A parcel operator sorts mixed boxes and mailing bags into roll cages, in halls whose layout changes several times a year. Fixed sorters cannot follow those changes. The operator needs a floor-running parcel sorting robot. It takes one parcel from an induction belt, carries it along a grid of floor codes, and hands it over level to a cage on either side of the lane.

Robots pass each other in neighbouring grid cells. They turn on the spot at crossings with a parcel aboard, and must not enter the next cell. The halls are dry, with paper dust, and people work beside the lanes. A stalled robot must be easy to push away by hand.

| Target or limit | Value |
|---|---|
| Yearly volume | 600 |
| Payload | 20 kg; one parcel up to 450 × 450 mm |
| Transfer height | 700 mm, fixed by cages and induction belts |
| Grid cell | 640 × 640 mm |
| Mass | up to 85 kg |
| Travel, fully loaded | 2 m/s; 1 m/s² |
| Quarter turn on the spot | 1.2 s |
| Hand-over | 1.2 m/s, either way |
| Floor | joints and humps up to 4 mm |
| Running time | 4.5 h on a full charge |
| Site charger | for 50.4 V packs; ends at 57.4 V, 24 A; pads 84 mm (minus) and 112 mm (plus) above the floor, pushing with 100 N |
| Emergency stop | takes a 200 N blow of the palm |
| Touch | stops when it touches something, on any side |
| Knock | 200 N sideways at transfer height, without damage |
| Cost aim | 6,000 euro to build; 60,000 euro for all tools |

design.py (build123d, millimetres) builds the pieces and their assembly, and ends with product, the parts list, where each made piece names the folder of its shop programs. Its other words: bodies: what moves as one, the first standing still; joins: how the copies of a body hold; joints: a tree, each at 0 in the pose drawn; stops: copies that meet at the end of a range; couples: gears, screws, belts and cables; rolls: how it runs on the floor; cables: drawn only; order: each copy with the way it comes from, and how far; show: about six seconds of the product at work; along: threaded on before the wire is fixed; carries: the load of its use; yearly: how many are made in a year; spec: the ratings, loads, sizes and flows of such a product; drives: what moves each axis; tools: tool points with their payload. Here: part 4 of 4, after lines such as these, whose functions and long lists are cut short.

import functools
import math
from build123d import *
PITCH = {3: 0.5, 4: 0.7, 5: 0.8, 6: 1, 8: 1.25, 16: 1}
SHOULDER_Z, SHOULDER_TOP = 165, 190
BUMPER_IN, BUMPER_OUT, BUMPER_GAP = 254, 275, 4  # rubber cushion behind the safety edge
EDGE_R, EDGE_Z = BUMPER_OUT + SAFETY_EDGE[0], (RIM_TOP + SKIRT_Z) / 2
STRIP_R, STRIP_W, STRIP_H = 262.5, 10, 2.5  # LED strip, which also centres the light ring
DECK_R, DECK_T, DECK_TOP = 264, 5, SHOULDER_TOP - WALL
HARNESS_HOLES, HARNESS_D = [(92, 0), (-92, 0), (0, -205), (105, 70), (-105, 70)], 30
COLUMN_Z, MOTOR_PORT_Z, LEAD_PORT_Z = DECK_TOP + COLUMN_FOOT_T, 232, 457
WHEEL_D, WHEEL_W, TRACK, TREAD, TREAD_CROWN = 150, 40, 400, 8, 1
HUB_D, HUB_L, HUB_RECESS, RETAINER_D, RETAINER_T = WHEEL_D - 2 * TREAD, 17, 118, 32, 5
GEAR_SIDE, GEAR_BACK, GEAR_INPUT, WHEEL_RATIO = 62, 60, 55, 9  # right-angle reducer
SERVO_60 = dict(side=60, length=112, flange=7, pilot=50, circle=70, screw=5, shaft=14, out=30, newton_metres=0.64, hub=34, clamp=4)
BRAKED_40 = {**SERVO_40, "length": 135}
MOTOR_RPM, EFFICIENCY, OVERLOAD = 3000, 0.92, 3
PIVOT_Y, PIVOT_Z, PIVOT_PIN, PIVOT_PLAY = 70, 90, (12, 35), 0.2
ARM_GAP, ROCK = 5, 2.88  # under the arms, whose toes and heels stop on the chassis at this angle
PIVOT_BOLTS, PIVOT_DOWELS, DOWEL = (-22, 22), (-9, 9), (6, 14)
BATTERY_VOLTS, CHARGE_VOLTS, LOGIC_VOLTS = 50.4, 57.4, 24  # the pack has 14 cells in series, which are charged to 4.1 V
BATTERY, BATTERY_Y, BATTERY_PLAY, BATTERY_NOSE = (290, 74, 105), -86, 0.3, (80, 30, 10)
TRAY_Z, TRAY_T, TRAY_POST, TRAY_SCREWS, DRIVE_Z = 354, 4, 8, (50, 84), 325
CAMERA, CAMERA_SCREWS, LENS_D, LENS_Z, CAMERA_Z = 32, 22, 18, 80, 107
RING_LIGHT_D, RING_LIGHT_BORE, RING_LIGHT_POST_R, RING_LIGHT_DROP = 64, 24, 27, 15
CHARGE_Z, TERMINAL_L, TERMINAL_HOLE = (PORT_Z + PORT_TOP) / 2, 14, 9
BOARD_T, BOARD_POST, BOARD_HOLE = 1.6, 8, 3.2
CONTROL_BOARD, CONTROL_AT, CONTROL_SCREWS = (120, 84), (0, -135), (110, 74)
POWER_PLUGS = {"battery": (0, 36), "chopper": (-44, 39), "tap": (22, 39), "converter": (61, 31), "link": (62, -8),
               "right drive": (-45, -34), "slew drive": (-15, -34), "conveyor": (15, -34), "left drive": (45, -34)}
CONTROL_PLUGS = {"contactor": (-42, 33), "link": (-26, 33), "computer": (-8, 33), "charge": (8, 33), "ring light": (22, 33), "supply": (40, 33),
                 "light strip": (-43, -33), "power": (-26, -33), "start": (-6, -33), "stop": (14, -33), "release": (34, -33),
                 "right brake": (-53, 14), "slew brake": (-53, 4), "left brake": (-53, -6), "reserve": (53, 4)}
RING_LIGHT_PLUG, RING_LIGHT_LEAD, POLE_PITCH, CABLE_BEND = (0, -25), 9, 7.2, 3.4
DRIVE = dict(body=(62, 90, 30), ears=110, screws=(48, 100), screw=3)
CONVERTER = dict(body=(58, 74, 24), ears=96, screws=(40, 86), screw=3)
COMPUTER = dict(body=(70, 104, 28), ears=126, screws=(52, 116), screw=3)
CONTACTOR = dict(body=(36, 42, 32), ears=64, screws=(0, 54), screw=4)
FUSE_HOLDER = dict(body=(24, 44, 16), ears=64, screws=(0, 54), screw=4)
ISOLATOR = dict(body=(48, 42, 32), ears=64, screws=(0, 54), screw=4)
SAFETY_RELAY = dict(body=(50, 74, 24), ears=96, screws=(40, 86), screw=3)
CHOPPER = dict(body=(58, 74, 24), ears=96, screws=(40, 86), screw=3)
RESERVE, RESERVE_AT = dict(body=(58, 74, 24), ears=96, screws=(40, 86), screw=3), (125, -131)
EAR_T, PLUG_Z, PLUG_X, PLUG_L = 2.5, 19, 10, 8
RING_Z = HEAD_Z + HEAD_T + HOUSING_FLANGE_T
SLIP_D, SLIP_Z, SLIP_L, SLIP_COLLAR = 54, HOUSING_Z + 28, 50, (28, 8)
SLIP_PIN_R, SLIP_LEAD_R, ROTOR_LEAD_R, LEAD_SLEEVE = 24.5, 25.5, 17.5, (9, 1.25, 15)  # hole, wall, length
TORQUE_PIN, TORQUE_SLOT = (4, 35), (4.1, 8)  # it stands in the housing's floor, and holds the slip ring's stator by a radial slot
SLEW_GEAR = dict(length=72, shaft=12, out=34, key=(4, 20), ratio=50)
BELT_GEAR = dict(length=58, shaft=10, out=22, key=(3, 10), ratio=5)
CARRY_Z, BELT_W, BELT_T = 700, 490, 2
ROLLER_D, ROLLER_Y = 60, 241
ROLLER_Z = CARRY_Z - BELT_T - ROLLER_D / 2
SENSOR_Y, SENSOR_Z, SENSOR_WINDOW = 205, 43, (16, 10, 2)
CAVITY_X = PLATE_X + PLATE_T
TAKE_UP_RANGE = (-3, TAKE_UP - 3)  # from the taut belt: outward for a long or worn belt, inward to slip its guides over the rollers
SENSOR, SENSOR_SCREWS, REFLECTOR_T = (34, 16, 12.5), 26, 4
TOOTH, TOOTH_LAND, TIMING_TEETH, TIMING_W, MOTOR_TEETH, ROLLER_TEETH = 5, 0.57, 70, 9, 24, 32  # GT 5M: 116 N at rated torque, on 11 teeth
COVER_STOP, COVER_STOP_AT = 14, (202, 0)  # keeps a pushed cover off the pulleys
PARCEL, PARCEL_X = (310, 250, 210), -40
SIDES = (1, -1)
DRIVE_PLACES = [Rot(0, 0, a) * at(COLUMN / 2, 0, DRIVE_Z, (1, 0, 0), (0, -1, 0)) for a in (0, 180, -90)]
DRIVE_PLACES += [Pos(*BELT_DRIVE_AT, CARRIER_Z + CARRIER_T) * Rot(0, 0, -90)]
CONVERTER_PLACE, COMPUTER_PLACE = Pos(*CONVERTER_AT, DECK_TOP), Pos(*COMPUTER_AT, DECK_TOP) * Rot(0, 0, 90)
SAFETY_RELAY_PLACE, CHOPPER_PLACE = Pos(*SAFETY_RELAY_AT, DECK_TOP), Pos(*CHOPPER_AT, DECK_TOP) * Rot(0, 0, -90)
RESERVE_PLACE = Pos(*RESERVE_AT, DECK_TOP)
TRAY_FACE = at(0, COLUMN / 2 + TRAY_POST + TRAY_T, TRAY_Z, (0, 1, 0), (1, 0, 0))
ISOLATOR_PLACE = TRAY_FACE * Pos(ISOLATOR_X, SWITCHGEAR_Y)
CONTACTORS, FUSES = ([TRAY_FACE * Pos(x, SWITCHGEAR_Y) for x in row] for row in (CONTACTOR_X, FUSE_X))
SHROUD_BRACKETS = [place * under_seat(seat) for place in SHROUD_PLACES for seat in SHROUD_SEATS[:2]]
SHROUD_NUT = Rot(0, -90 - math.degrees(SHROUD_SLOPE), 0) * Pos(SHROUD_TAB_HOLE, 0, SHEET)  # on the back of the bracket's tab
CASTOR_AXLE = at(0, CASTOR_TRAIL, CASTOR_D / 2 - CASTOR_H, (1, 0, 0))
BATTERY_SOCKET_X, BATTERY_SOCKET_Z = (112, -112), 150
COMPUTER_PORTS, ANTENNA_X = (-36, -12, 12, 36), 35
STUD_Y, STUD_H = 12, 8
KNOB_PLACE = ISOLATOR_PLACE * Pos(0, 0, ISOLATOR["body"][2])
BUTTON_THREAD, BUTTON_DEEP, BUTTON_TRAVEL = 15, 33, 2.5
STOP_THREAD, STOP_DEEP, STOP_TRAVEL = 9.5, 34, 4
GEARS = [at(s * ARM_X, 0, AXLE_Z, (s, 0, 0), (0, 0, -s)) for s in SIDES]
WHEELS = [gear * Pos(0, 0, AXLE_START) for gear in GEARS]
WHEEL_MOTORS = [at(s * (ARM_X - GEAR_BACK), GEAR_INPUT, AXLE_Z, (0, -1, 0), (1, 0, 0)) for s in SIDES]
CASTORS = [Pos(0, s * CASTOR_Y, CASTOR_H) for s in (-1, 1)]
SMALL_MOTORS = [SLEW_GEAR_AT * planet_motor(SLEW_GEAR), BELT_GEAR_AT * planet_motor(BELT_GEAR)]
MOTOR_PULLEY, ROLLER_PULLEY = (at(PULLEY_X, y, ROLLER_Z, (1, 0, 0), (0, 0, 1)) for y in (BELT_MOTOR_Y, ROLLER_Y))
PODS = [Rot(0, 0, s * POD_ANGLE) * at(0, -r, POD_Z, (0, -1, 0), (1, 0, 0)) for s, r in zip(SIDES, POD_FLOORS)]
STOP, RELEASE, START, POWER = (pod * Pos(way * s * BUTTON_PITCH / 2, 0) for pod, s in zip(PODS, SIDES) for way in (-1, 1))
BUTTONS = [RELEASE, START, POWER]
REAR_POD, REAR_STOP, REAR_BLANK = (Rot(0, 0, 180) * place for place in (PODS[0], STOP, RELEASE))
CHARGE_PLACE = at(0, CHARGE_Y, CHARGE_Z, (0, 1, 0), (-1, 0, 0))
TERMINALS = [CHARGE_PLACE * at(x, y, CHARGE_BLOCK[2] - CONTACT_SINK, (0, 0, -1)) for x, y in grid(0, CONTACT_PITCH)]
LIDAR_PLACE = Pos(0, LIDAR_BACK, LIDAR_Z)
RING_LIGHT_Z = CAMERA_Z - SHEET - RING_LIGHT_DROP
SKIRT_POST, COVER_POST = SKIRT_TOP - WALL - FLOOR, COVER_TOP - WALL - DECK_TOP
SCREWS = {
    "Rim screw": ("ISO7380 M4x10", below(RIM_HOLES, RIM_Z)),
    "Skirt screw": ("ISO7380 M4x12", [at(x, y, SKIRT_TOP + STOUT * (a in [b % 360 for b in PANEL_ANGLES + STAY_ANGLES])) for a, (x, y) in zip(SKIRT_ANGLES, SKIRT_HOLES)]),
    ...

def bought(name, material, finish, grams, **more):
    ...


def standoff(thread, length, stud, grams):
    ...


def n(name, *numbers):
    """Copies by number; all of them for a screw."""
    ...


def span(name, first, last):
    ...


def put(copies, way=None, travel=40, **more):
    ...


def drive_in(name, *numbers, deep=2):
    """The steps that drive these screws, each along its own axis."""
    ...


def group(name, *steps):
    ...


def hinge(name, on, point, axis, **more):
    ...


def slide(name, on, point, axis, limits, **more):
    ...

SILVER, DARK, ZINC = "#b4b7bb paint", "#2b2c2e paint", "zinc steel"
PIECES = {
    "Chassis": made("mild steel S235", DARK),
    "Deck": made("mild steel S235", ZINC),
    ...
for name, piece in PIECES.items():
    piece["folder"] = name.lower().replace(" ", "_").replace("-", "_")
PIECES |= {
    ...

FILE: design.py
    "Camera grommet": bought("rubber grommet for a 9 mm hole, 9 x 4, 2 mm panel", "rubber", "black rubber", 0.4, flexible=True),
    "Lead sleeve": bought("rubber sleeve grommet for a 9 mm hole, 9 x 6.5, 15 mm wall", "rubber", "black rubber", 0.8, flexible=True),
    "Edge trim": bought("rubber edge channel for a 4 mm plate, 175 long", "rubber", "black rubber", 2, flexible=True),
    "Blanking plug": bought("rubber blanking plug for a 16 mm hole, 3 mm panel", "rubber", "black rubber", 2, flexible=True),
    "Wheel lock washer": bought("wedge-lock washer pair M6, 6.5 x 10.8 x 1.8", "steel", ZINC, 0.8),
    "Terminal post": standoff(4, TERMINAL_L, 6, 4.6),
    "Skirt post": standoff(4, SKIRT_POST, 8, 15),
    "Cover post": standoff(4, COVER_POST, 8, 14),
    "Board post": standoff(3, BOARD_POST, 6, 1.8),
    "Ring light post": standoff(3, RING_LIGHT_DROP, 6, 3.3),
    "Tray post": standoff(4, TRAY_POST, 6, 2.8),
    "Cover stop": standoff(3, COVER_STOP, 6, 3.1),
    "Pivot pin": bought("hardened and ground precision shaft 12 f7 x 35", "bearing steel", "ground steel", 31),
    "Dowel": {"bought": f"ISO2338 {DOWEL[0]}x{DOWEL[1]}"},
    "Torque pin": {"bought": f"ISO2338 {TORQUE_PIN[0]}x{TORQUE_PIN[1]}"},
    "Column nut": {"bought": "ISO7040 M8"},
    "Take-up nut": {"bought": "ISO4035 M6"},
    **{f"{name} nut": {"bought": "CLINCH M4"} for name in ("Pan", "Shroud", "Hanger", "Switchgear")},
    **{f"{name} nut": {"bought": "CLINCH M3"} for name in ("Tray", "Ring light")},
    "Parcel": bought("parcel in a mailing bag", "card", "#e4dfdc plastic", 2000, prop=True),
    **{name: {"bought": size} for name, (size, _) in SCREWS.items()},
}
PIECES["Panel screw"]["finish"] = "blackened steel"

X, Y, Z = (1, 0, 0), (0, 1, 0), (0, 0, 1)
NX, NY, NZ = (-1, 0, 0), (0, -1, 0), (0, 0, -1)
HANDS = ((1, "left", X, NX), (2, "right", NX, X))  # copy number, side, outward, inward

BODIES = {
    "base": ["Chassis-1"],
    **{f"{side} wheel": [f"{name}-{k}" for name in ("Wheel reducer output", "Wheel key", "Wheel hub", "Tyre", "Wheel retainer", "Wheel lock washer", "Wheel screw")] for k, side, *_ in HANDS},
    **{f"{side} rotor": [f"Wheel motor rotor-{k}", f"Wheel reducer input-{k}", f"Wheel clamp screw-{k}"] for k, side, *_ in HANDS},
    "front swivel": ["Castor fork-1"], "front castor": ["Castor wheels-1"],
    "rocker": ["Left rocker arm-1", "Right rocker arm-1", "Rocker beam-1", "Castor plate-2", *span("Castor screw", 5, 8),
               *(copy for name in ("Pivot pin", "Wheel reducer housing", "Wheel motor") for copy in n(name, 1, 2)),
               *n("Beam bolt"), *n("Reducer screw"), *n("Wheel motor screw")],
    "rear swivel": ["Castor fork-2"], "rear castor": ["Castor wheels-2"],
    "slew rotor": ["Slew motor rotor-1", "Slew reducer input-1", "Small clamp screw-1"],
    "slew": ["Carrier-1", "Spindle-1", "Slew bearing inner ring-1", "Slew reducer output-1", "Slew key-1", "Slip ring rotor-1", "Servo drive-4", "Lead sleeve-1",
             "Slider bed-1", "Edge trim-1", "Belt-1", "Timing belt-1", "Belt reducer housing-1", "Small motor-1", "Motor slide-1", "Cover stop-1",
             "Clamp collar-1", "Bore circlip-1", *n("Dowel", 5, 6), *n("Seat bolt"),
             *(f"{side} {name}-1" for side in ("Left", "Right") for name in ("side plate", "rail cover", "take-up block", "cover lug")),
             *(copy for name in ("Underpan", "Bearing housing", "Roller bearing outer ring", "Seat bar", "Parcel sensor", "Reflector") for copy in n(name, 1, 2)),
             *span("Cross member", 1, 3), *span("Pan nut", 1, 8), *span("Drive screw", 13, 16), *span("Small motor screw", 5, 8),
             *(copy for name in ("Spindle", "Collar", "Slide", "Slip ring set", "Carrier", "Pan", "Cross member", "Bed", "Housing", "Block", "Belt reducer", "Sensor", "Reflector", "Rail cover")
               for copy in n(f"{name} screw"))],
    "drive roller": ["Roller tube-1", "Drive stub-1", "Plain stub-1", "Roller pulley-1", "Roller pulley key-1", "Pulley set screw-2", *n("Roller bearing inner ring", 1, 2)],
    "motor pulley": ["Motor pulley-1", "Belt reducer output-1", "Motor pulley key-1", "Pulley set screw-1"],
    "belt rotor": ["Small motor rotor-1", "Belt reducer input-1", "Small clamp screw-2"],
    "take-up": ["Idler shaft-1", *n("Roller bearing inner ring", 3, 4), *n("Shaft circlip", 1, 2)],
    **{f"{side} take-up {part}": [f"Take-up {part}-{k}"] for k, side, *_ in HANDS for part in ("screw", "nut")},
    "idler": ["Roller tube-2", *n("Idler cap", 1, 2), *n("Roller bearing outer ring", 3, 4)],
    "stop button": ["Stop button head-1"], "rear stop button": ["Stop button head-2"], "release button": ["Release button cap-1"], "start button": ["Start button cap-1"], "power button": ["Button cap-1"],
    "isolator": ["Isolator knob-1"],
    "parcel": ["Parcel-1"],
}

JOINS = [
    ["Column tube-1", "Column foot-1", "weld"], ["Column tube-1", "Column head-1", "weld"],  # MIG fillets all round
    *([copy, "Chassis-1", "glue"] for copy in (*span("Bumper", 1, 4), "Camera well-1")), ["Camera window-1", "Camera well-1", "glue"],
    *(["Safety edge-1", copy, "glue"] for copy in span("Bumper", 1, 4)),
    *([copy, "Battery hatch-1", "glue"] for copy in n("Battery pad", 1, 2)),
    ["LED strip-1", "Shoulder-1", "glue"],
    *([copy, "Chassis-1", "press"] for copy in span("Dowel", 1, 4)),
    *([copy, "Deck-1", "snap"] for copy in span("Deck grommet", 1, 5)), *([copy, "Column tube-1", "snap"] for copy in n("Column grommet", 1, 2)),
    ["Camera grommet-1", "Camera bridge-1", "snap"], ["Lead sleeve-1", "Spindle-1", "snap"], ["Edge trim-1", "Left side plate-1", "snap"],
    *([f"Pivot bush-{k}", f"Pivot block-{k}", "press"] for k in (1, 2)),
    *([f"Pivot pin-{k}", f"{side.title()} rocker arm-1", "press"] for k, side, *_ in HANDS),
    *([f"Dowel-{k + 4}", f"Seat bar-{k}", "press"] for k in (1, 2)),
    ["Clamp collar-1", "Spindle-1", "clamp"], ["Torque pin-1", "Slew housing-1", "press"],
    *([f"Pan nut-{k}", f"Underpan-{(k + 3) // 4}", "press"] for k in range(1, 9)),
    *([f"Shroud nut-{k}", f"Shroud bracket-{k}", "press"] for k in range(1, 5)),
    *([f"Hanger nut-{k + 1}", ("Pod bracket-1", "Pod bracket-2", "Charge bracket-1", "Pod bracket-3")[k // 2], "press"] for k in range(8)),
    ["Blanking plug-1", "Pod bracket-3", "snap"],
    *([copy, "Electronics tray-1", "press"] for copy in (*span("Tray nut", 1, 4), *span("Switchgear nut", 1, 10))),
    *([copy, "Camera bridge-1", "press"] for copy in span("Ring light nut", 1, 4)),
    *([f"Tyre-{k}", f"Wheel hub-{k}", "overmould"] for k in (1, 2)),
    *([f"Wheel motor rotor-{k}", f"Wheel reducer input-{k}", "clamp"] for k in (1, 2)),
    ["Slew motor rotor-1", "Slew reducer input-1", "clamp"], ["Small motor rotor-1", "Belt reducer input-1", "clamp"],
    ["Drive stub-1", "Roller tube-1", "press"], ["Plain stub-1", "Roller tube-1", "press"],
    ["Roller bearing inner ring-1", "Drive stub-1", "press"], ["Roller bearing inner ring-2", "Plain stub-1", "press"],
    *([f"Idler cap-{k}", "Roller tube-2", "press"] for k in (1, 2)),
    *([f"Roller bearing outer ring-{k + 2}", f"Idler cap-{k}", "press"] for k in (1, 2)),
    ["Bore circlip-1", "Bearing housing-1", "snap"],
    *([f"Shaft circlip-{k}", "Idler shaft-1", "snap"] for k in (1, 2)),
]

JOINTS = [
    hinge("rocker", "base", (0, PIVOT_Y, PIVOT_Z), X, range=[-ROCK, ROCK], holds_by="load"),  # the floor sets it
    *(hinge(f"{side} wheel", "rocker", WHEELS[k - 1].position, X) for k, side, *_ in HANDS),
    *(hinge(f"{side} rotor", "rocker", WHEEL_MOTORS[k - 1].position, Y) for k, side, *_ in HANDS),
    hinge("slew", "base", (0, 0, RING_Z), Z),
    hinge("slew rotor", "base", SMALL_MOTORS[0].position, Z),
    hinge("drive roller", "slew", (0, ROLLER_Y, ROLLER_Z), X),
    hinge("motor pulley", "slew", MOTOR_PULLEY.position, X),
    hinge("belt rotor", "slew", SMALL_MOTORS[1].position, X),
    slide("take-up", "slew", (0, -ROLLER_Y, ROLLER_Z), Y, list(TAKE_UP_RANGE)),
    *(hinge(f"{side} take-up screw", "slew", SCREWS["Take-up screw"][1][k - 1].position, Y, range=[-360 * end / PITCH[6] for end in TAKE_UP_RANGE[::-1]],
            after={"left take-up nut": 180, "right take-up nut": 180}, holds_by=[f"Take-up nut-{k}", f"{side.title()} take-up block-1"]) for k, side, *_ in HANDS),
    # A lock nut is backed off half a turn to set its screw; it can run further along the thread
    *({**hinge(f"{side} take-up nut", f"{side} take-up screw", SCREWS["Take-up screw"][1][k - 1].position, Y, range=[0, 180]), "type": "screw", "pitch": PITCH[6]}
      for k, side, *_ in HANDS),
    hinge("idler", "take-up", (0, -ROLLER_Y, ROLLER_Z), X),
    hinge("front swivel", "base", CASTORS[0].position, Z),
    hinge("front castor", "front swivel", (CASTORS[0] * CASTOR_AXLE).position, X),
    hinge("rear swivel", "rocker", CASTORS[1].position, Z),
    hinge("rear castor", "rear swivel", (CASTORS[1] * CASTOR_AXLE).position, X),
    slide("stop button", "base", STOP.position, -STOP.z_axis.direction, [0, STOP_TRAVEL]),
    slide("rear stop button", "base", REAR_STOP.position, -REAR_STOP.z_axis.direction, [0, STOP_TRAVEL]),
    *(slide(f"{name} button", "base", place.position, -place.z_axis.direction, [0, BUTTON_TRAVEL]) for name, place in zip(("release", "start", "power"), BUTTONS)),
    hinge("isolator", "base", KNOB_PLACE.position, Y, range=[0, 90]),
    slide("parcel", "slew", (PARCEL_X, 0, CARRY_Z), NY, [0, 500], loose=True),
]

COUPLES = [
    *({"follows": f"{side} rotor", "drive": f"{side} wheel", "ratio": WHEEL_RATIO * out[0], "unit": True,
       "between": [f"Wheel reducer input-{k}", f"Wheel reducer output-{k}"]} for k, side, out, _ in HANDS),
    {"follows": "slew rotor", "drive": "slew", "ratio": SLEW_GEAR["ratio"], "between": ["Slew reducer input-1", "Slew reducer output-1"], "unit": True},
    {"follows": "motor pulley", "drive": "drive roller", "between": ["Motor pulley-1", "Roller pulley-1"], "belt": "Timing belt-1"},
    {"follows": "belt rotor", "drive": "motor pulley", "ratio": BELT_GEAR["ratio"], "between": ["Belt reducer input-1", "Belt reducer output-1"], "unit": True},
    {"follows": "idler", "drive": "drive roller", "between": ["Roller tube-2", "Roller tube-1"], "belt": "Belt-1"},
    {"follows": "take-up", "drive": "left take-up screw", "ratio": -PITCH[6] / 360, "between": ["Idler shaft-1", "Take-up screw-1"]},
    {"follows": "right take-up screw", "drive": "take-up", "ratio": -360 / PITCH[6], "between": ["Take-up screw-2", "Idler shaft-1"]},
]


def drive(joint, motor, k, servo, ratio, brake=False, limit=math.inf):
    """limit: the rated torque of the reducer, which bears twice that briefly; the servo drive's current limit keeps the motor to it."""
    torque = servo["newton_metres"] * ratio * EFFICIENCY
    return {"joint": joint, "by": [f"{motor}-{k}", f"{motor} rotor-{k}"], "rated": round(min(torque, limit), 1),
            "peak": round(min(OVERLOAD * torque, 2 * limit), 1), "speed": round(6 * MOTOR_RPM / ratio), "brake": brake}


DRIVES = [
    *(drive(f"{side} wheel", "Wheel motor", k, SERVO_60, WHEEL_RATIO, brake=True) for k, side, *_ in HANDS),
    drive("slew", "Slew motor", 1, BRAKED_40, SLEW_GEAR["ratio"], brake=True, limit=12),
    drive("drive roller", "Small motor", 1, BRAKED_40, BELT_GEAR["ratio"] * ROLLER_TEETH / MOTOR_TEETH, brake=True),
]


def gearmotor(name, reducer, motor, k, size, m, way):
    """A servo motor screwed to its reducer, whose hub is then clamped on the shaft."""
    return group(name, put([f"{reducer} {part}-{k}" for part in ("housing", "output", "input")]), put([f"{motor}-{k}", f"{motor} rotor-{k}"], way),
                 *drive_in(f"{size} motor screw", *range(4 * m - 3, 4 * m + 1)), *drive_in(f"{size} clamp screw", m, deep=28))


def bearing(k):
    return [f"Roller bearing inner ring-{k}", f"Roller bearing outer ring-{k}"]


def castor(k):
    return [f"Castor {part}-{k}" for part in ("plate", "fork", "wheels")]


def servo_drive(k):
    return [put(f"Servo drive-{k}", DRIVE_PLACES[k - 1].z_axis.direction), *drive_in("Drive screw", *range(4 * k - 3, 4 * k + 1))]


def button(place, front, back):
    out = place.z_axis.direction
    return [put(front, out, 40), *(put(copy, -out, 35) for copy in back)]


def wheel_unit(k, side, out, inward):
    return [
        gearmotor(f"{side} gearmotor", "Wheel reducer", "Wheel motor", k, "Wheel", k, Y),
        group(f"{side} wheel", put(f"Wheel hub-{k}"), put(f"Tyre-{k}", in_place="poured")),  # it is injected round the hub
        group(f"{side} pivot", put(f"Pivot block-{k}"), put(f"Pivot bush-{k}", out, 20)),
        group(f"{side} arm", put(f"{side.title()} rocker arm-1"), put(f"Pivot pin-{k}", inward, 20), put(f"@{side} pivot", inward, 25)),
        group(f"{side} drive", put(f"@{side} gearmotor"), put(f"@{side} arm", out, 60), *drive_in("Reducer screw", *range(4 * k - 3, 4 * k + 1)),
              put(f"Wheel key-{k}", GEARS[k - 1].x_axis.direction, 10)),
    ]


def fit_wheel(k, side, out, _):
    """Up through the chassis, then onto the axle."""
    return [put(f"@{side} wheel", path=[list(Vector(out) * HUB_L), [0, 0, -WHEEL_D]]), put(f"Wheel retainer-{k}", out, 30), put(f"Wheel lock washer-{k}", out, 30),
            *drive_in("Wheel screw", k)]


def rail_frame(k, side, out, inward):
    return [
        group(f"{side} seat", put(f"Seat bar-{k}"), put(f"Dowel-{k + 4}", NZ, 15)),
        group(f"{side} plate", put(f"{side.title()} side plate-1"), put([f"{side.title()} take-up block-1", f"{side.title()} cover lug-1"], out),
              *drive_in("Block screw", *range(4 * k - 3, 4 * k + 1)), put(f"@{side} seat", inward), *drive_in("Carrier screw", *range(3 * k - 2, 3 * k + 1))),
    ]


ORDER = [
    *wheel_unit(*HANDS[0]), *wheel_unit(*HANDS[1]),
    group("front castor", put("Castor bridge-1"), put(castor(1), NZ), put("Lidar bracket-1", Z), *drive_in("Castor screw", 1, 2, 3, 4),
          put("Lidar-1", NY), *drive_in("Lidar screw")),
    group("rear castor", put("Rocker beam-1"), put(castor(2), NZ), *drive_in("Castor screw", 5, 6, 7, 8)),
    group("camera", put("Camera bridge-1"), put(span("Ring light nut", 1, 4), Z, 10), put("Camera grommet-1", Z, 10),
          put("Camera-1", Z), *drive_in("Camera screw"), put(span("Ring light post", 1, 4), NZ, 10), put("Ring light board-1", NZ, 20), *drive_in("Ring light screw")),
    group("switchgear", put("Electronics tray-1"), put([*span("Tray nut", 1, 4), *span("Switchgear nut", 1, 10)], NY, 10), put(span("Board post", 1, 4), Y, 10),
          put(["Isolator-1", "Isolator knob-1"], Y), put([*n("Contactor", 1, 2), "Main fuse-1", "Charge fuse-1"], Y), *drive_in("Switchgear screw")),
    group("column", put("Column tube-1"), put("Column foot-1", NZ), put("Column head-1", Z), put("Column grommet-1", NY, 10), put("Column grommet-2", X, 10)),
    group("left pod", put("Pod bracket-1"), put(n("Hanger nut", 1, 2), NZ, 10), put("Stop pod-1", PODS[0].z_axis.direction),
          *button(STOP, ["Stop button body-1", "Stop button head-1"], ["Stop button nut-1", "Stop button contacts-1"]),
          *button(RELEASE, ["Release button body-1", "Release button cap-1"], ["Release button nut-1"])),
    group("right pod", put("Pod bracket-2"), put(n("Hanger nut", 3, 4), NZ, 10), put("Button pod-1", PODS[1].z_axis.direction),
          *button(START, ["Button body-1", "Start button cap-1"], ["Button nut-1"]), *button(POWER, ["Button body-2", "Button cap-1"], ["Button nut-2"])),
    group("rear pod", put("Pod bracket-3"), put(n("Hanger nut", 7, 8), NZ, 10), put("Stop pod-2", REAR_POD.z_axis.direction),
          *button(REAR_STOP, ["Stop button body-2", "Stop button head-2"], ["Stop button nut-2", "Stop button contacts-2"]),
          put("Blanking plug-1", REAR_POD.z_axis.direction, 20)),
    group("contacts", put("Charge block-1"), put(n("Charge contact", 1, 2), Y, 20), *drive_in("Contact screw"), put(n("Terminal post", 1, 2), NY, 20), *drive_in("Terminal screw")),
    group("charge port", put("Charge bracket-1"), put(n("Hanger nut", 5, 6), NZ, 10), put("@contacts", Y), *drive_in("Charge block screw")),
    group("cradle", put("Battery strap-1"), put(["Battery cradle-1", *n("Cradle pin", 1, 2)], NZ, 130), *drive_in("Cradle screw")),
    group("hatch", put("Battery hatch-1"), put(n("Battery pad", 1, 2), Z, 10)),
    *(group(f"shroud bracket {k + 1}", put(f"Shroud bracket-{k + 1}"), put(f"Shroud nut-{k + 1}", (place * SHROUD_NUT).z_axis.direction, 2)) for k, place in enumerate(SHROUD_BRACKETS)),
    group("deck", put("Deck-1"), put(span("Deck grommet", 1, 5), Z, 15), put("@column", Z), *drive_in("Column bolt"), put(span("Column nut", 1, 4), NZ, 20),
          put("@left pod", NZ), put("@right pod", NZ), put("@charge port", NZ), put("@rear pod", NZ), *drive_in("Hanger screw")),
    gearmotor("slew gearmotor", "Slew reducer", "Slew motor", 1, "Small", 1, NZ),
    group("spindle", put("Spindle-1"), put("Lead sleeve-1", Z, 20), put(["Slip ring stator-1", "Slip ring rotor-1"], NZ, 80), *drive_in("Slip ring set screw"),
          put("Clamp collar-1", NZ, 30)),
    # The slew joint is built on the bench, where key, torque pin and lead are seen and guided through the housing's opening.
    group("slew housing", put("Slew housing-1"), put("Torque pin-1", NZ, 40)),
    group("slew drive", put("@slew gearmotor"), put("Slew key-1", X, 10), put("@slew housing", Z), *drive_in("Slew reducer screw"),
          put(["Slew bearing outer ring-1", "Slew bearing inner ring-1"], Z), put("@spindle", Z, 100), *drive_in("Collar screw", deep=30)),
    group("carrier", put("Carrier-1"), *servo_drive(4)),
    *(group(f"pan {k}", put(f"Underpan-{k}"), put(span("Pan nut", 4 * k - 3, 4 * k - 2), NX, 10), put(span("Pan nut", 4 * k - 1, 4 * k), X, 10)) for k in (1, 2)),
    *rail_frame(*HANDS[0]), *rail_frame(*HANDS[1]),
    gearmotor("belt gearmotor", "Belt reducer", "Small motor", 1, "Small", 2, NX),
    group("belt drive", put("@belt gearmotor"), put("Motor slide-1", X, 30), *drive_in("Belt reducer screw")),
    group("fixed bearing", put("Bearing housing-1"), put(bearing(1), NX, 20), put("Bore circlip-1", NX, 10)),
    group("drive roller", put("Roller tube-1"), put("Drive stub-1", X), put("Plain stub-1", NX), put("@fixed bearing", X), put(bearing(2), NX), put("Bearing housing-2", NX)),
    group("idler", put("Roller tube-2"), put("Idler cap-1", X), put("Idler cap-2", NX), put(bearing(3), X, 20), put("Idler shaft-1", NX, 540),
          put(bearing(4), NX), put("Shaft circlip-1", X, 25), put("Shaft circlip-2", NX, 25)),
    # The toothed belt won't pass the flanges, so it goes on together with both pulleys.
    # The motor slide hangs on two slack screws till then; it is drawn back to tension the belt, and all four are tightened.
    group("pulleys", put("Motor pulley-1"), put("Timing belt-1", X, 15), put("Roller pulley-1", X, 15)),
    group("conveyor", put("@left plate"), put("Edge trim-1", X, 10), put("@belt drive", NX), *drive_in("Slide screw", 1, 2),
          put(span("Cross member", 1, 3), NX), *drive_in("Cross member screw", *range(1, 7)), put("Slider bed-1", Z), *drive_in("Bed screw"),
          put("@drive roller", NX), *drive_in("Housing screw", 1, 2, 3), put("@idler", NX), put("Belt-1", NX, 530),
          put("@right plate", NX), *drive_in("Cross member screw", *range(7, 13)), *drive_in("Housing screw", 4, 5, 6),
          put("Take-up nut-1", X, 20), put("Take-up nut-2", NX, 20), *drive_in("Take-up screw"),
          put(["Motor pulley key-1", "Roller pulley key-1"], Z, 10), put("@pulleys", X, 20), *drive_in("Pulley set screw", deep=20),
          *drive_in("Slide screw", 3, 4), put("Cover stop-1", X, 10),
          put(n("Parcel sensor", 1, 2), X, 20), *drive_in("Sensor screw"), put(n("Reflector", 1, 2), NX, 20), *drive_in("Reflector screw")),
    put("Chassis-1"), put(span("Dowel", 1, 4), Z, 20), put("Camera well-1", Z), put("Camera window-1", Z),
    put(span("Skirt post", 1, 12), Z, 12), put(span("Bumper", 1, 4), Z, 60), put("Safety edge-1", Z, 60),
    put("Lower rim-1", NZ, 20), *drive_in("Rim screw"),
    put("@left drive", Z, 100), put("@right drive", Z, 100), *drive_in("Pivot bolt"), put("@rear castor", Z, 100), *drive_in("Beam bolt"),
    *fit_wheel(*HANDS[0]), *fit_wheel(*HANDS[1]),
    put("Skirt-1", Z, 110), put(span("Panel bracket", 1, 10), Z), *drive_in("Skirt screw"),
    put(span("Deck post", 1, 4), Z), *drive_in("Post bolt"),
    put("@front castor", Z, 100), *drive_in("Bridge screw"), put("@camera", Z, 100), *drive_in("Camera bridge screw"),
    put("@cradle", Z, 140), *drive_in("Strap screw"),
    put("@deck", Z, 130), *drive_in("Deck bolt"),
    put(span("Board post", 5, 8), Z, 10), put("Control board-1", Z), *drive_in("Board screw", 5, 6, 7, 8),
    put(["Converter-1", "Safety relay-1", "Brake chopper-1", "Reserve battery-1"], Z), put(["Computer-1", *n("Antenna", 1, 2)], Z), *drive_in("Logic screw"),
    *servo_drive(1), *servo_drive(2), *servo_drive(3), put(span("Tray post", 1, 4), Y, 10), put("@switchgear", Y), *drive_in("Tray screw"),
    put("Power board-1", Y), *drive_in("Board screw", 1, 2, 3, 4),
    put("Shoulder-1", Z, 380), *drive_in("Shoulder screw"), put("LED strip-1", Z, 380), put("Light ring-1", Z, 380),
    put(span("Cover post", 1, 4), Z, 12), put("Top cover-1", Z, 380), *(put(f"@shroud bracket {k}", Z) for k in range(1, 5)), *drive_in("Cover screw"),
    put("@slew drive", Z, 290), *drive_in("Slew bearing screw"), put("@carrier", Z), *drive_in("Spindle screw"),
    put("Shroud-1", NY, 200), put("Shroud-2", Y, 200), *drive_in("Shroud screw"),
    put("@conveyor", Z, 60), *drive_in("Seat bolt"), put("@pan 1", NY, 280), put("@pan 2", Y, 280), *drive_in("Pan screw"),
    put("Left rail cover-1", X), put("Right rail cover-1", NX), *drive_in("Rail cover screw"),
    put("Front panel-1", NY, 290), put("Rear panel-1", Y, 290), *drive_in("Panel screw"),
    put("Battery-1", NZ, 130), put("@hatch", NZ, 15), *drive_in("Hatch screw"),
    put("Parcel-1", Z),
]


def cable(d, colour, *corners, body="base", onto=None):
    """Straight runs from corner to corner, joined by bends of CABLE_BEND diameters; the last run may lie on another body."""
    points = [Vector(c) for c in corners]
    ways = [(b - a).normalized() for a, b in zip(points, points[1:])]
    through = [(points[0], ways[0])]
    for point, way_in, way_out in zip(points[1:], ways, ways[1:]):
        reach = CABLE_BEND * d * math.tan(math.radians(way_in.get_angle(way_out)) / 2)
        through += [(point - way_in * reach, way_in), (point + way_out * reach, way_out)]
    through.append((points[-1], ways[-1]))
    bodies = [body] * (len(through) - 2) + [onto or body] * 2
    return {"d": d, "finish": f"{colour} rubber", "through": [[on, list(point), list(way)] for on, (point, way) in zip(bodies, through)]}


# A terminal is the end of a cable and the corner in front of it; [::-1] leads into it.
def terminal(place, x, y, z, way, run):
    return [(place * Pos(Vector(x, y, z) + Vector(way) * length)).position for length in (0, run)]


def power_plug(name, run, pole=0):
    x, y = POWER_PLUGS[name]
    return terminal(TRAY_FACE * Pos(0, 0, BOARD_POST), x + pole * POLE_PITCH / 2, y, BOARD_T, Z, run)


def control_plug(name, run):
    return terminal(Pos(*CONTROL_AT, DECK_TOP + BOARD_POST), *CONTROL_PLUGS[name], BOARD_T, Z, run)


def drive_plug(k, x, end, run):
    return terminal(DRIVE_PLACES[k - 1], x, end * (DRIVE["body"][1] / 2 + PLUG_L), PLUG_Z, (0, end, 0), run)


def motor_socket(place, servo, x, run):
    return terminal(place, x, servo["side"] / 2 + 4.5, 10 - servo["length"], NZ, run)


def battery_socket(k, x, run):
    return terminal(Pos(0, BATTERY_Y), BATTERY_SOCKET_X[k] + x, BATTERY[1] / 2 + 8, BATTERY_SOCKET_Z, Y, run)


def box_socket(place, box, x, end, run):
    return terminal(place, x, end * (box["body"][1] / 2 + PLUG_L), PLUG_Z - 3, (0, end, 0), run)


def underside(place, box, x, run):
    """Where a lead enters a unit on the tray from below."""
    return terminal(place, x, box["body"][1] / 2, 18, Y, run)


def computer_port(k, run):
    return terminal(COMPUTER_PLACE, -(COMPUTER["body"][0] + PLUG_L) / 2, COMPUTER_PORTS[k], PLUG_Z, NX, run)


def stud(place, box, end, side):
    """end: 1 is the lower stud."""
    return (place * Pos(side * 2.5, end * STUD_Y, box["body"][2] + STUD_H - 1.5)).position


def button_lead(place, x, y, z, plug):
    """From the tabs, up through the deck's front grommet at x, y."""
    return cable(4, "grey", *terminal(place, 0, 0, -BUTTON_DEEP, NZ, 18), (x, y, z), (x, y, 215), *control_plug(plug, 18.4)[::-1])


def wheel_lead(k, d, colour, x, *start):
    """Down through the deck, x from the middle of its grommet, and in a free loop to the motor on the rocker."""
    hole, end = HARNESS_HOLES[k - 1][0] + x, motor_socket(WHEEL_MOTORS[k - 1], SERVO_60, x, 35)
    return cable(d, colour, *start, (hole, 3, 212), (hole, 3, 165), (hole - math.copysign(8, hole), 90, 165), (end[1].X, end[1].Y, 165), *end[::-1], onto="rocker")


def slew_lead(d, colour, x, *start):
    """In through the column's front port, and up to the motor."""
    return cable(d, colour, *start, *motor_socket(SMALL_MOTORS[0], BRAKED_40, x, 48.5)[::-1])


def belt_lead(plug_x, socket_x, y, up_x, down_x):
    """From the belt drive, round the belt's edge through the side plate's window at y, and under the cross members."""
    start, end = drive_plug(4, plug_x, 1, up_x - 183), motor_socket(SMALL_MOTORS[1], BRAKED_40, socket_x, 61 - down_x)
    return [*start, (up_x, -70, 616), (up_x, y, 616), (263, y, 616), (263, y, 651), (down_x, y, 651), (down_x, 30, 651), *end[::-1]]


def sensor_lead(end, y, z, x, plug_x):
    rail = CAVITY_X + 7
    return cable(3, "black", (rail, end * (SENSOR_Y - SENSOR[0] / 2), ROLLER_Z + SENSOR_Z), (rail, y, ROLLER_Z + SENSOR_Z), (rail, y, z), (x, y, z), (x, -30, z),
                 *drive_plug(4, plug_x, -1, 77 - x)[::-1], body="slew")

# Supply rails
#   The pack's poles meet the cradle's two pins; its thermistor and BMS contacts are left out
#   Battery, 42 to 57.4 V: cradle, isolator, main fuse 50 A, in 6 mm2; 20 A at rated load, 52 A if all motors peak at once. With the isolator off all is dead but the reserve battery.
#     The 48 V drives and the converter are of the kind that takes up to 60 V.
#   48 V drives: main contactor (80 A) to the power board. A MOSFET there first fills the bus through 22 ohms; the contactor closes at 90%, on about 45 A.
#     Each drive has a 15 A blade fuse, and one cable with two 9 A contacts and two cores of 0.75 mm2 a pole, CAN, and safe torque off.
#     The brake chopper lies on the bus, and burns what the motors give back (330 J a stop) when the contactor is open or the pack is full.
#   48 V logic: from the main fuse by the power board's tap and 5 A fuse to the converter. It stays on when the contactor drops.
#   24 V, 4 A: converter to control board, which feeds the computer, LED strip, button lamps, charge contactor and safety relay, and charges the reserve battery.
#   24 V safe, 1 A: from the safety relay's contacts to the main contactor's coil, the precharge switch, the drives' safe torque off and the brakes of wheels and slew.
#   5 V and 3.3 V: made on the control board, for its controller, gyro and CAN, and for the ring light (0.2 A).
#   Charge, 57.4 V 24 A: plus contact, charge fuse 30 A, charge contactor, main fuse; minus to the cradle. The contacts are dead until the controller
#     reads the charger's pilot voltage on them, by a core of the charge contactor's lead, and it opens the contactor before it drives off.
# Motors and inputs
#   Wheel motors (6 A, 18 A peak) and encoders: servo drives 1 and 2. Their brakes: the control board, by leads of their own.
#   Slew motor (4 A, and held to 4.4 A for its reducer) and encoder, which counts turns without power: servo drive 3. Its brake: the control board.
#   Belt motor (4 A, 12 A peak), its brake and encoder, and both parcel sensors: servo drive 4, fed through two 10 A rings a pole of the slip ring.
#     The rotor's lead is threaded through its sleeve on the bench, and then wired into the drive's spring-terminal plug.
#   Lidar and camera: the computer. Ring light, LED strip and the release, start and power buttons: the control board.
#   Stop buttons (both contacts of each, put in series in the relay's plugs) and safety edge: the safety relay. It cuts the safe 24 V, so torque goes off, the contactor opens and the brakes close.
#     The controller starts again only on the start button, and only if the mirror contact shows that the contactor did open.
#   Release button: latched in, it takes the safety relay's supply away and gives it to the brakes of wheels and slew, so that the robot can be pushed.
#     With a flat pack the reserve battery feeds these brakes, through the control board and the same button.
# The ties that hold the cables to the deck, column and carrier every 100 mm are left out
CABLES = [
    cable(5, "red", *battery_socket(0, 7, 30), (111, 67, 150), (111, 67, 205), *underside(ISOLATOR_PLACE, ISOLATOR, 15, 24)[::-1]),
    cable(5, "red", (ISOLATOR_PLACE * Pos(-ISOLATOR["body"][0] / 2, -STUD_Y, 22.5)).position, stud(FUSES[0], FUSE_HOLDER, -1, 1)),
    cable(5, "red", stud(FUSES[0], FUSE_HOLDER, 1, -1), (14, 91, 254), stud(CONTACTORS[0], CONTACTOR, 1, 1)),
    cable(5, "red", stud(CONTACTORS[0], CONTACTOR, -1, 1), *power_plug("battery", 29, 1)[::-1]),
    cable(5, "black", *battery_socket(0, -7, 30), (104, 76, 150), (104, 76, 305), (50, 102, 310), *power_plug("battery", 40, -1)[::-1]),
    cable(3.5, "red", stud(FUSES[0], FUSE_HOLDER, 1, 1), (34, 88, 272), *power_plug("tap", 26)[::-1]),
    cable(5, "red", *terminal(TERMINALS[1], 0, 0, TERMINAL_L + 2.2, Z, 22), (0, 219.8, 174), (-109, 74, 174), (-109, 74, 254), stud(FUSES[1], FUSE_HOLDER, 1, -1)),
    cable(5, "red", stud(FUSES[1], FUSE_HOLDER, -1, 1), (-68, 91, 278), stud(CONTACTORS[1], CONTACTOR, -1, -1)),
    cable(5, "red", stud(CONTACTORS[1], CONTACTOR, 1, 1), stud(CONTACTORS[0], CONTACTOR, 1, -1)),
    cable(5, "black", (TERMINALS[0] * Pos(0, 0, TERMINAL_L + 2)).position + Vector(0, 0, 2.5), (-12, 236, 102), (-24, 226, 150), (-112, 80, 150), *battery_socket(1, 0, 30)[::-1]),
    cable(4, "black", *power_plug("converter", 24), (112, 86, 323), (120, 76, 225), *box_socket(CONVERTER_PLACE, CONVERTER, 0, 1, 31)[::-1]),
    cable(4, "black", *box_socket(CONVERTER_PLACE, CONVERTER, 0, -1, 25), *control_plug("supply", 23.4)[::-1]),
    cable(2.5, "grey", *control_plug("reserve", 12), *terminal(RESERVE_PLACE, -(RESERVE["body"][0] + PLUG_L) / 2, 0, PLUG_Z - 3, NX, 15)[::-1]),
    cable(5, "black", *power_plug("chopper", 26), (-108, 88, 315), (-108, 50, 270), *box_socket(CHOPPER_PLACE, CHOPPER, PLUG_X, 1, 21)[::-1]),
    cable(6, "orange", *power_plug("left drive", 24), (45, 86, 430), *drive_plug(1, -PLUG_X, -1, 52)[::-1]),
    cable(6, "orange", *power_plug("right drive", 24), (-45, 86, 430), *drive_plug(2, PLUG_X, -1, 52)[::-1]),
    cable(6, "orange", *power_plug("slew drive", 24), (-15, 86, 442), (-48, 50, 442), (-48, -59, 442), *drive_plug(3, -PLUG_X, -1, 64)[::-1]),
    cable(6, "orange", *power_plug("conveyor", 24), (15, 86, 442), (54, 50, 442), (54, 0, 444), (SLIP_LEAD_R, 0, 468), (SLIP_LEAD_R, 0, SLIP_Z)),
    cable(6, "orange", (ROTOR_LEAD_R, 0, SLIP_Z + SLIP_L), (ROTOR_LEAD_R, 0, 609), *drive_plug(4, PLUG_X, -1, 21)[::-1], body="slew"),
    *(wheel_lead(k, d, colour, way * out[0] * 6, *drive_plug(k, way * PLUG_X, 1, 16))
      for k, _, out, _ in HANDS for d, colour, way in ((5.5, "orange", 1), (5, "green", -1))),
    wheel_lead(1, 3, "grey", 0, *control_plug("left brake", 25.4), (70, -125, 222), (92, -40, 222)),
    wheel_lead(2, 3, "grey", 0, *control_plug("right brake", 15.4), (-92, -60, 212)),
    slew_lead(5.5, "orange", -6, *drive_plug(3, PLUG_X, 1, 8), (-6, -59, MOTOR_PORT_Z)),
    slew_lead(5, "green", 6, *drive_plug(3, -PLUG_X, 1, 8), (6, -59, MOTOR_PORT_Z)),
    slew_lead(3, "grey", 0, *control_plug("slew brake", 25.4), (-53, -90, MOTOR_PORT_Z), (0, -85, MOTOR_PORT_Z)),
    cable(5, "orange", *belt_lead(-PLUG_X, -5, -123, 222, 40), body="slew"),
    cable(4.5, "green", *belt_lead(PLUG_X, 5, -129, 208, 30), body="slew"),
    sensor_lead(-1, -141, 622, 55, -7), sensor_lead(1, -135, 626, 48, -13),
    cable(4, "violet", *control_plug("link", 52), (90, -50, 256), (90, 30, 362), (90, 84, 362), *power_plug("link", 22.4)[::-1]),
    cable(4, "grey", *control_plug("contactor", 19.4), (-50, -40, 216), (-50, 55, 216), *underside(CONTACTORS[0], CONTACTOR, -12, 29)[::-1]),
    cable(4, "grey", *control_plug("charge", 25.4), (-60, -50, 222), *underside(CONTACTORS[1], CONTACTOR, -12, 23)[::-1]),
    cable(5, "grey", *control_plug("computer", 19.4), (50, -60, 216), (50, 60, 216), *computer_port(1, 25)[::-1]),
    cable(4, "black", *terminal(Pos(0, 0, CAMERA_Z), CAMERA / 2 + 6, 0, 22, X, 23), (100, 65, 140), (100, 65, 206), *computer_port(0, 24)[::-1]),
    cable(5, "black", *terminal(LIDAR_PLACE, 0, 4, 0, Y, 53), (0, -169, 177), (-40, -42, 177), (-50, 0, 140), (-101, 66, 140), (-101, 66, 206), *computer_port(3, 23)[::-1]),
    cable(3, "grey", *control_plug("ring light", 12), (87, -6, 206), (87, -6, 171), (*RING_LIGHT_PLUG, 171), (*RING_LIGHT_PLUG, RING_LIGHT_Z)),
    cable(2.5, "white", *control_plug("light strip", 15.4), (-10, -221, 212), *terminal(Pos(0, 0, SHOULDER_TOP), -10, STRIP_W / 2 - STRIP_R, 1.5, Y, 4)[::-1]),
    cable(4, "grey", *terminal(STOP, 0, 0, 6 - STOP_DEEP, NZ, 18), (4, -201, 140), (4, -201, 221), (-60, -190, 219), (-120, -150, 203),
          *box_socket(SAFETY_RELAY_PLACE, SAFETY_RELAY, -PLUG_X, -1, 20)[::-1]),
    cable(4, "grey", *terminal(REAR_STOP, 0, 0, 6 - STOP_DEEP, NZ, 12), (-130, 175, 158), (-110, 65, 160), (-110, 65, 198), (-110, 20, 198),
          *box_socket(SAFETY_RELAY_PLACE, SAFETY_RELAY, -PLUG_X, 1, 30)[::-1]),
    cable(4, "grey", *control_plug("stop", 24), (-50, -160, 221), (-110, -150, 210), *box_socket(SAFETY_RELAY_PLACE, SAFETY_RELAY, PLUG_X, -1, 16)[::-1]),
    cable(3, "black", (-BUMPER_OUT, 0, EDGE_Z), (-243, 0, EDGE_Z), (-243, 0, 170), (-96, -6, 170), (-96, -6, 203), (-135, 8, 203),
          *box_socket(SAFETY_RELAY_PLACE, SAFETY_RELAY, 0, 1, 18)[::-1]),
    button_lead(RELEASE, 5, -209, 150, "release"), button_lead(START, -6, -201, 140, "start"), button_lead(POWER, -5, -209, 150, "power"),
]

product = {
    "name": "Parcel sorting robot with a slewing belt on a pedestal",
    "yearly": 600,
    "pieces": PIECES,
    "bodies": BODIES,
    "joins": JOINS,
    "joints": JOINTS,
    "couples": COUPLES,
    "drives": DRIVES,
    "stops": [
        *({"joint": "rocker", "at": s * ROCK, "between": ["Left rocker arm-1", "Chassis-1"]} for s in SIDES),
        *({"joint": "take-up", "at": end, "between": ["Idler shaft-1", "Left side plate-1"]} for end in TAKE_UP_RANGE),
    ],
    "rolls": {"along": list(NY), "wheels": [["left wheel", "Tyre-1"], ["right wheel", "Tyre-2"], ["front castor", "Castor wheels-1"], ["rear castor", "Castor wheels-2"]]},
    "tools": [{"on": "Slider bed-1", "at": [0, 0, CARRY_Z], "payload_kg": 20}],
    "carries": [{"on": ["Slider bed-1"], "newtons": 200}],
    "cables": CABLES,
    "order": ORDER,
    "show": [
        {"light": True, "seconds": 0.5},
        {"move": {"roll": 640}, "seconds": 1.5},
        {"move": {"slew": 90}, "seconds": 1.2},
        {"move": {"roll": 960}, "seconds": 1.2},
        {"move": {"drive roller": 720, "parcel": 400}, "seconds": 1.6},
    ],
    "spec": {
        "size": [2 * EDGE_R, 2 * EDGE_R, None], "grams": 75000, "volts": BATTERY_VOLTS, "run_hours": 4.5,
        "loads": [  # a palm on the stop button, the charger's push, and a knock at a rail
            {"on": "Stop button body-1", "newtons": 200, "way": list(-STOP.z_axis.direction), "at": list(STOP.position)},
            {"on": "Charge block-1", "newtons": 100, "way": list(NY), "at": list(CHARGE_PLACE.position)},
            {"on": "Left side plate-1", "newtons": 200, "way": list(NX), "at": [CAVITY_X, 0, CARRY_Z]},
        ],
    },
}
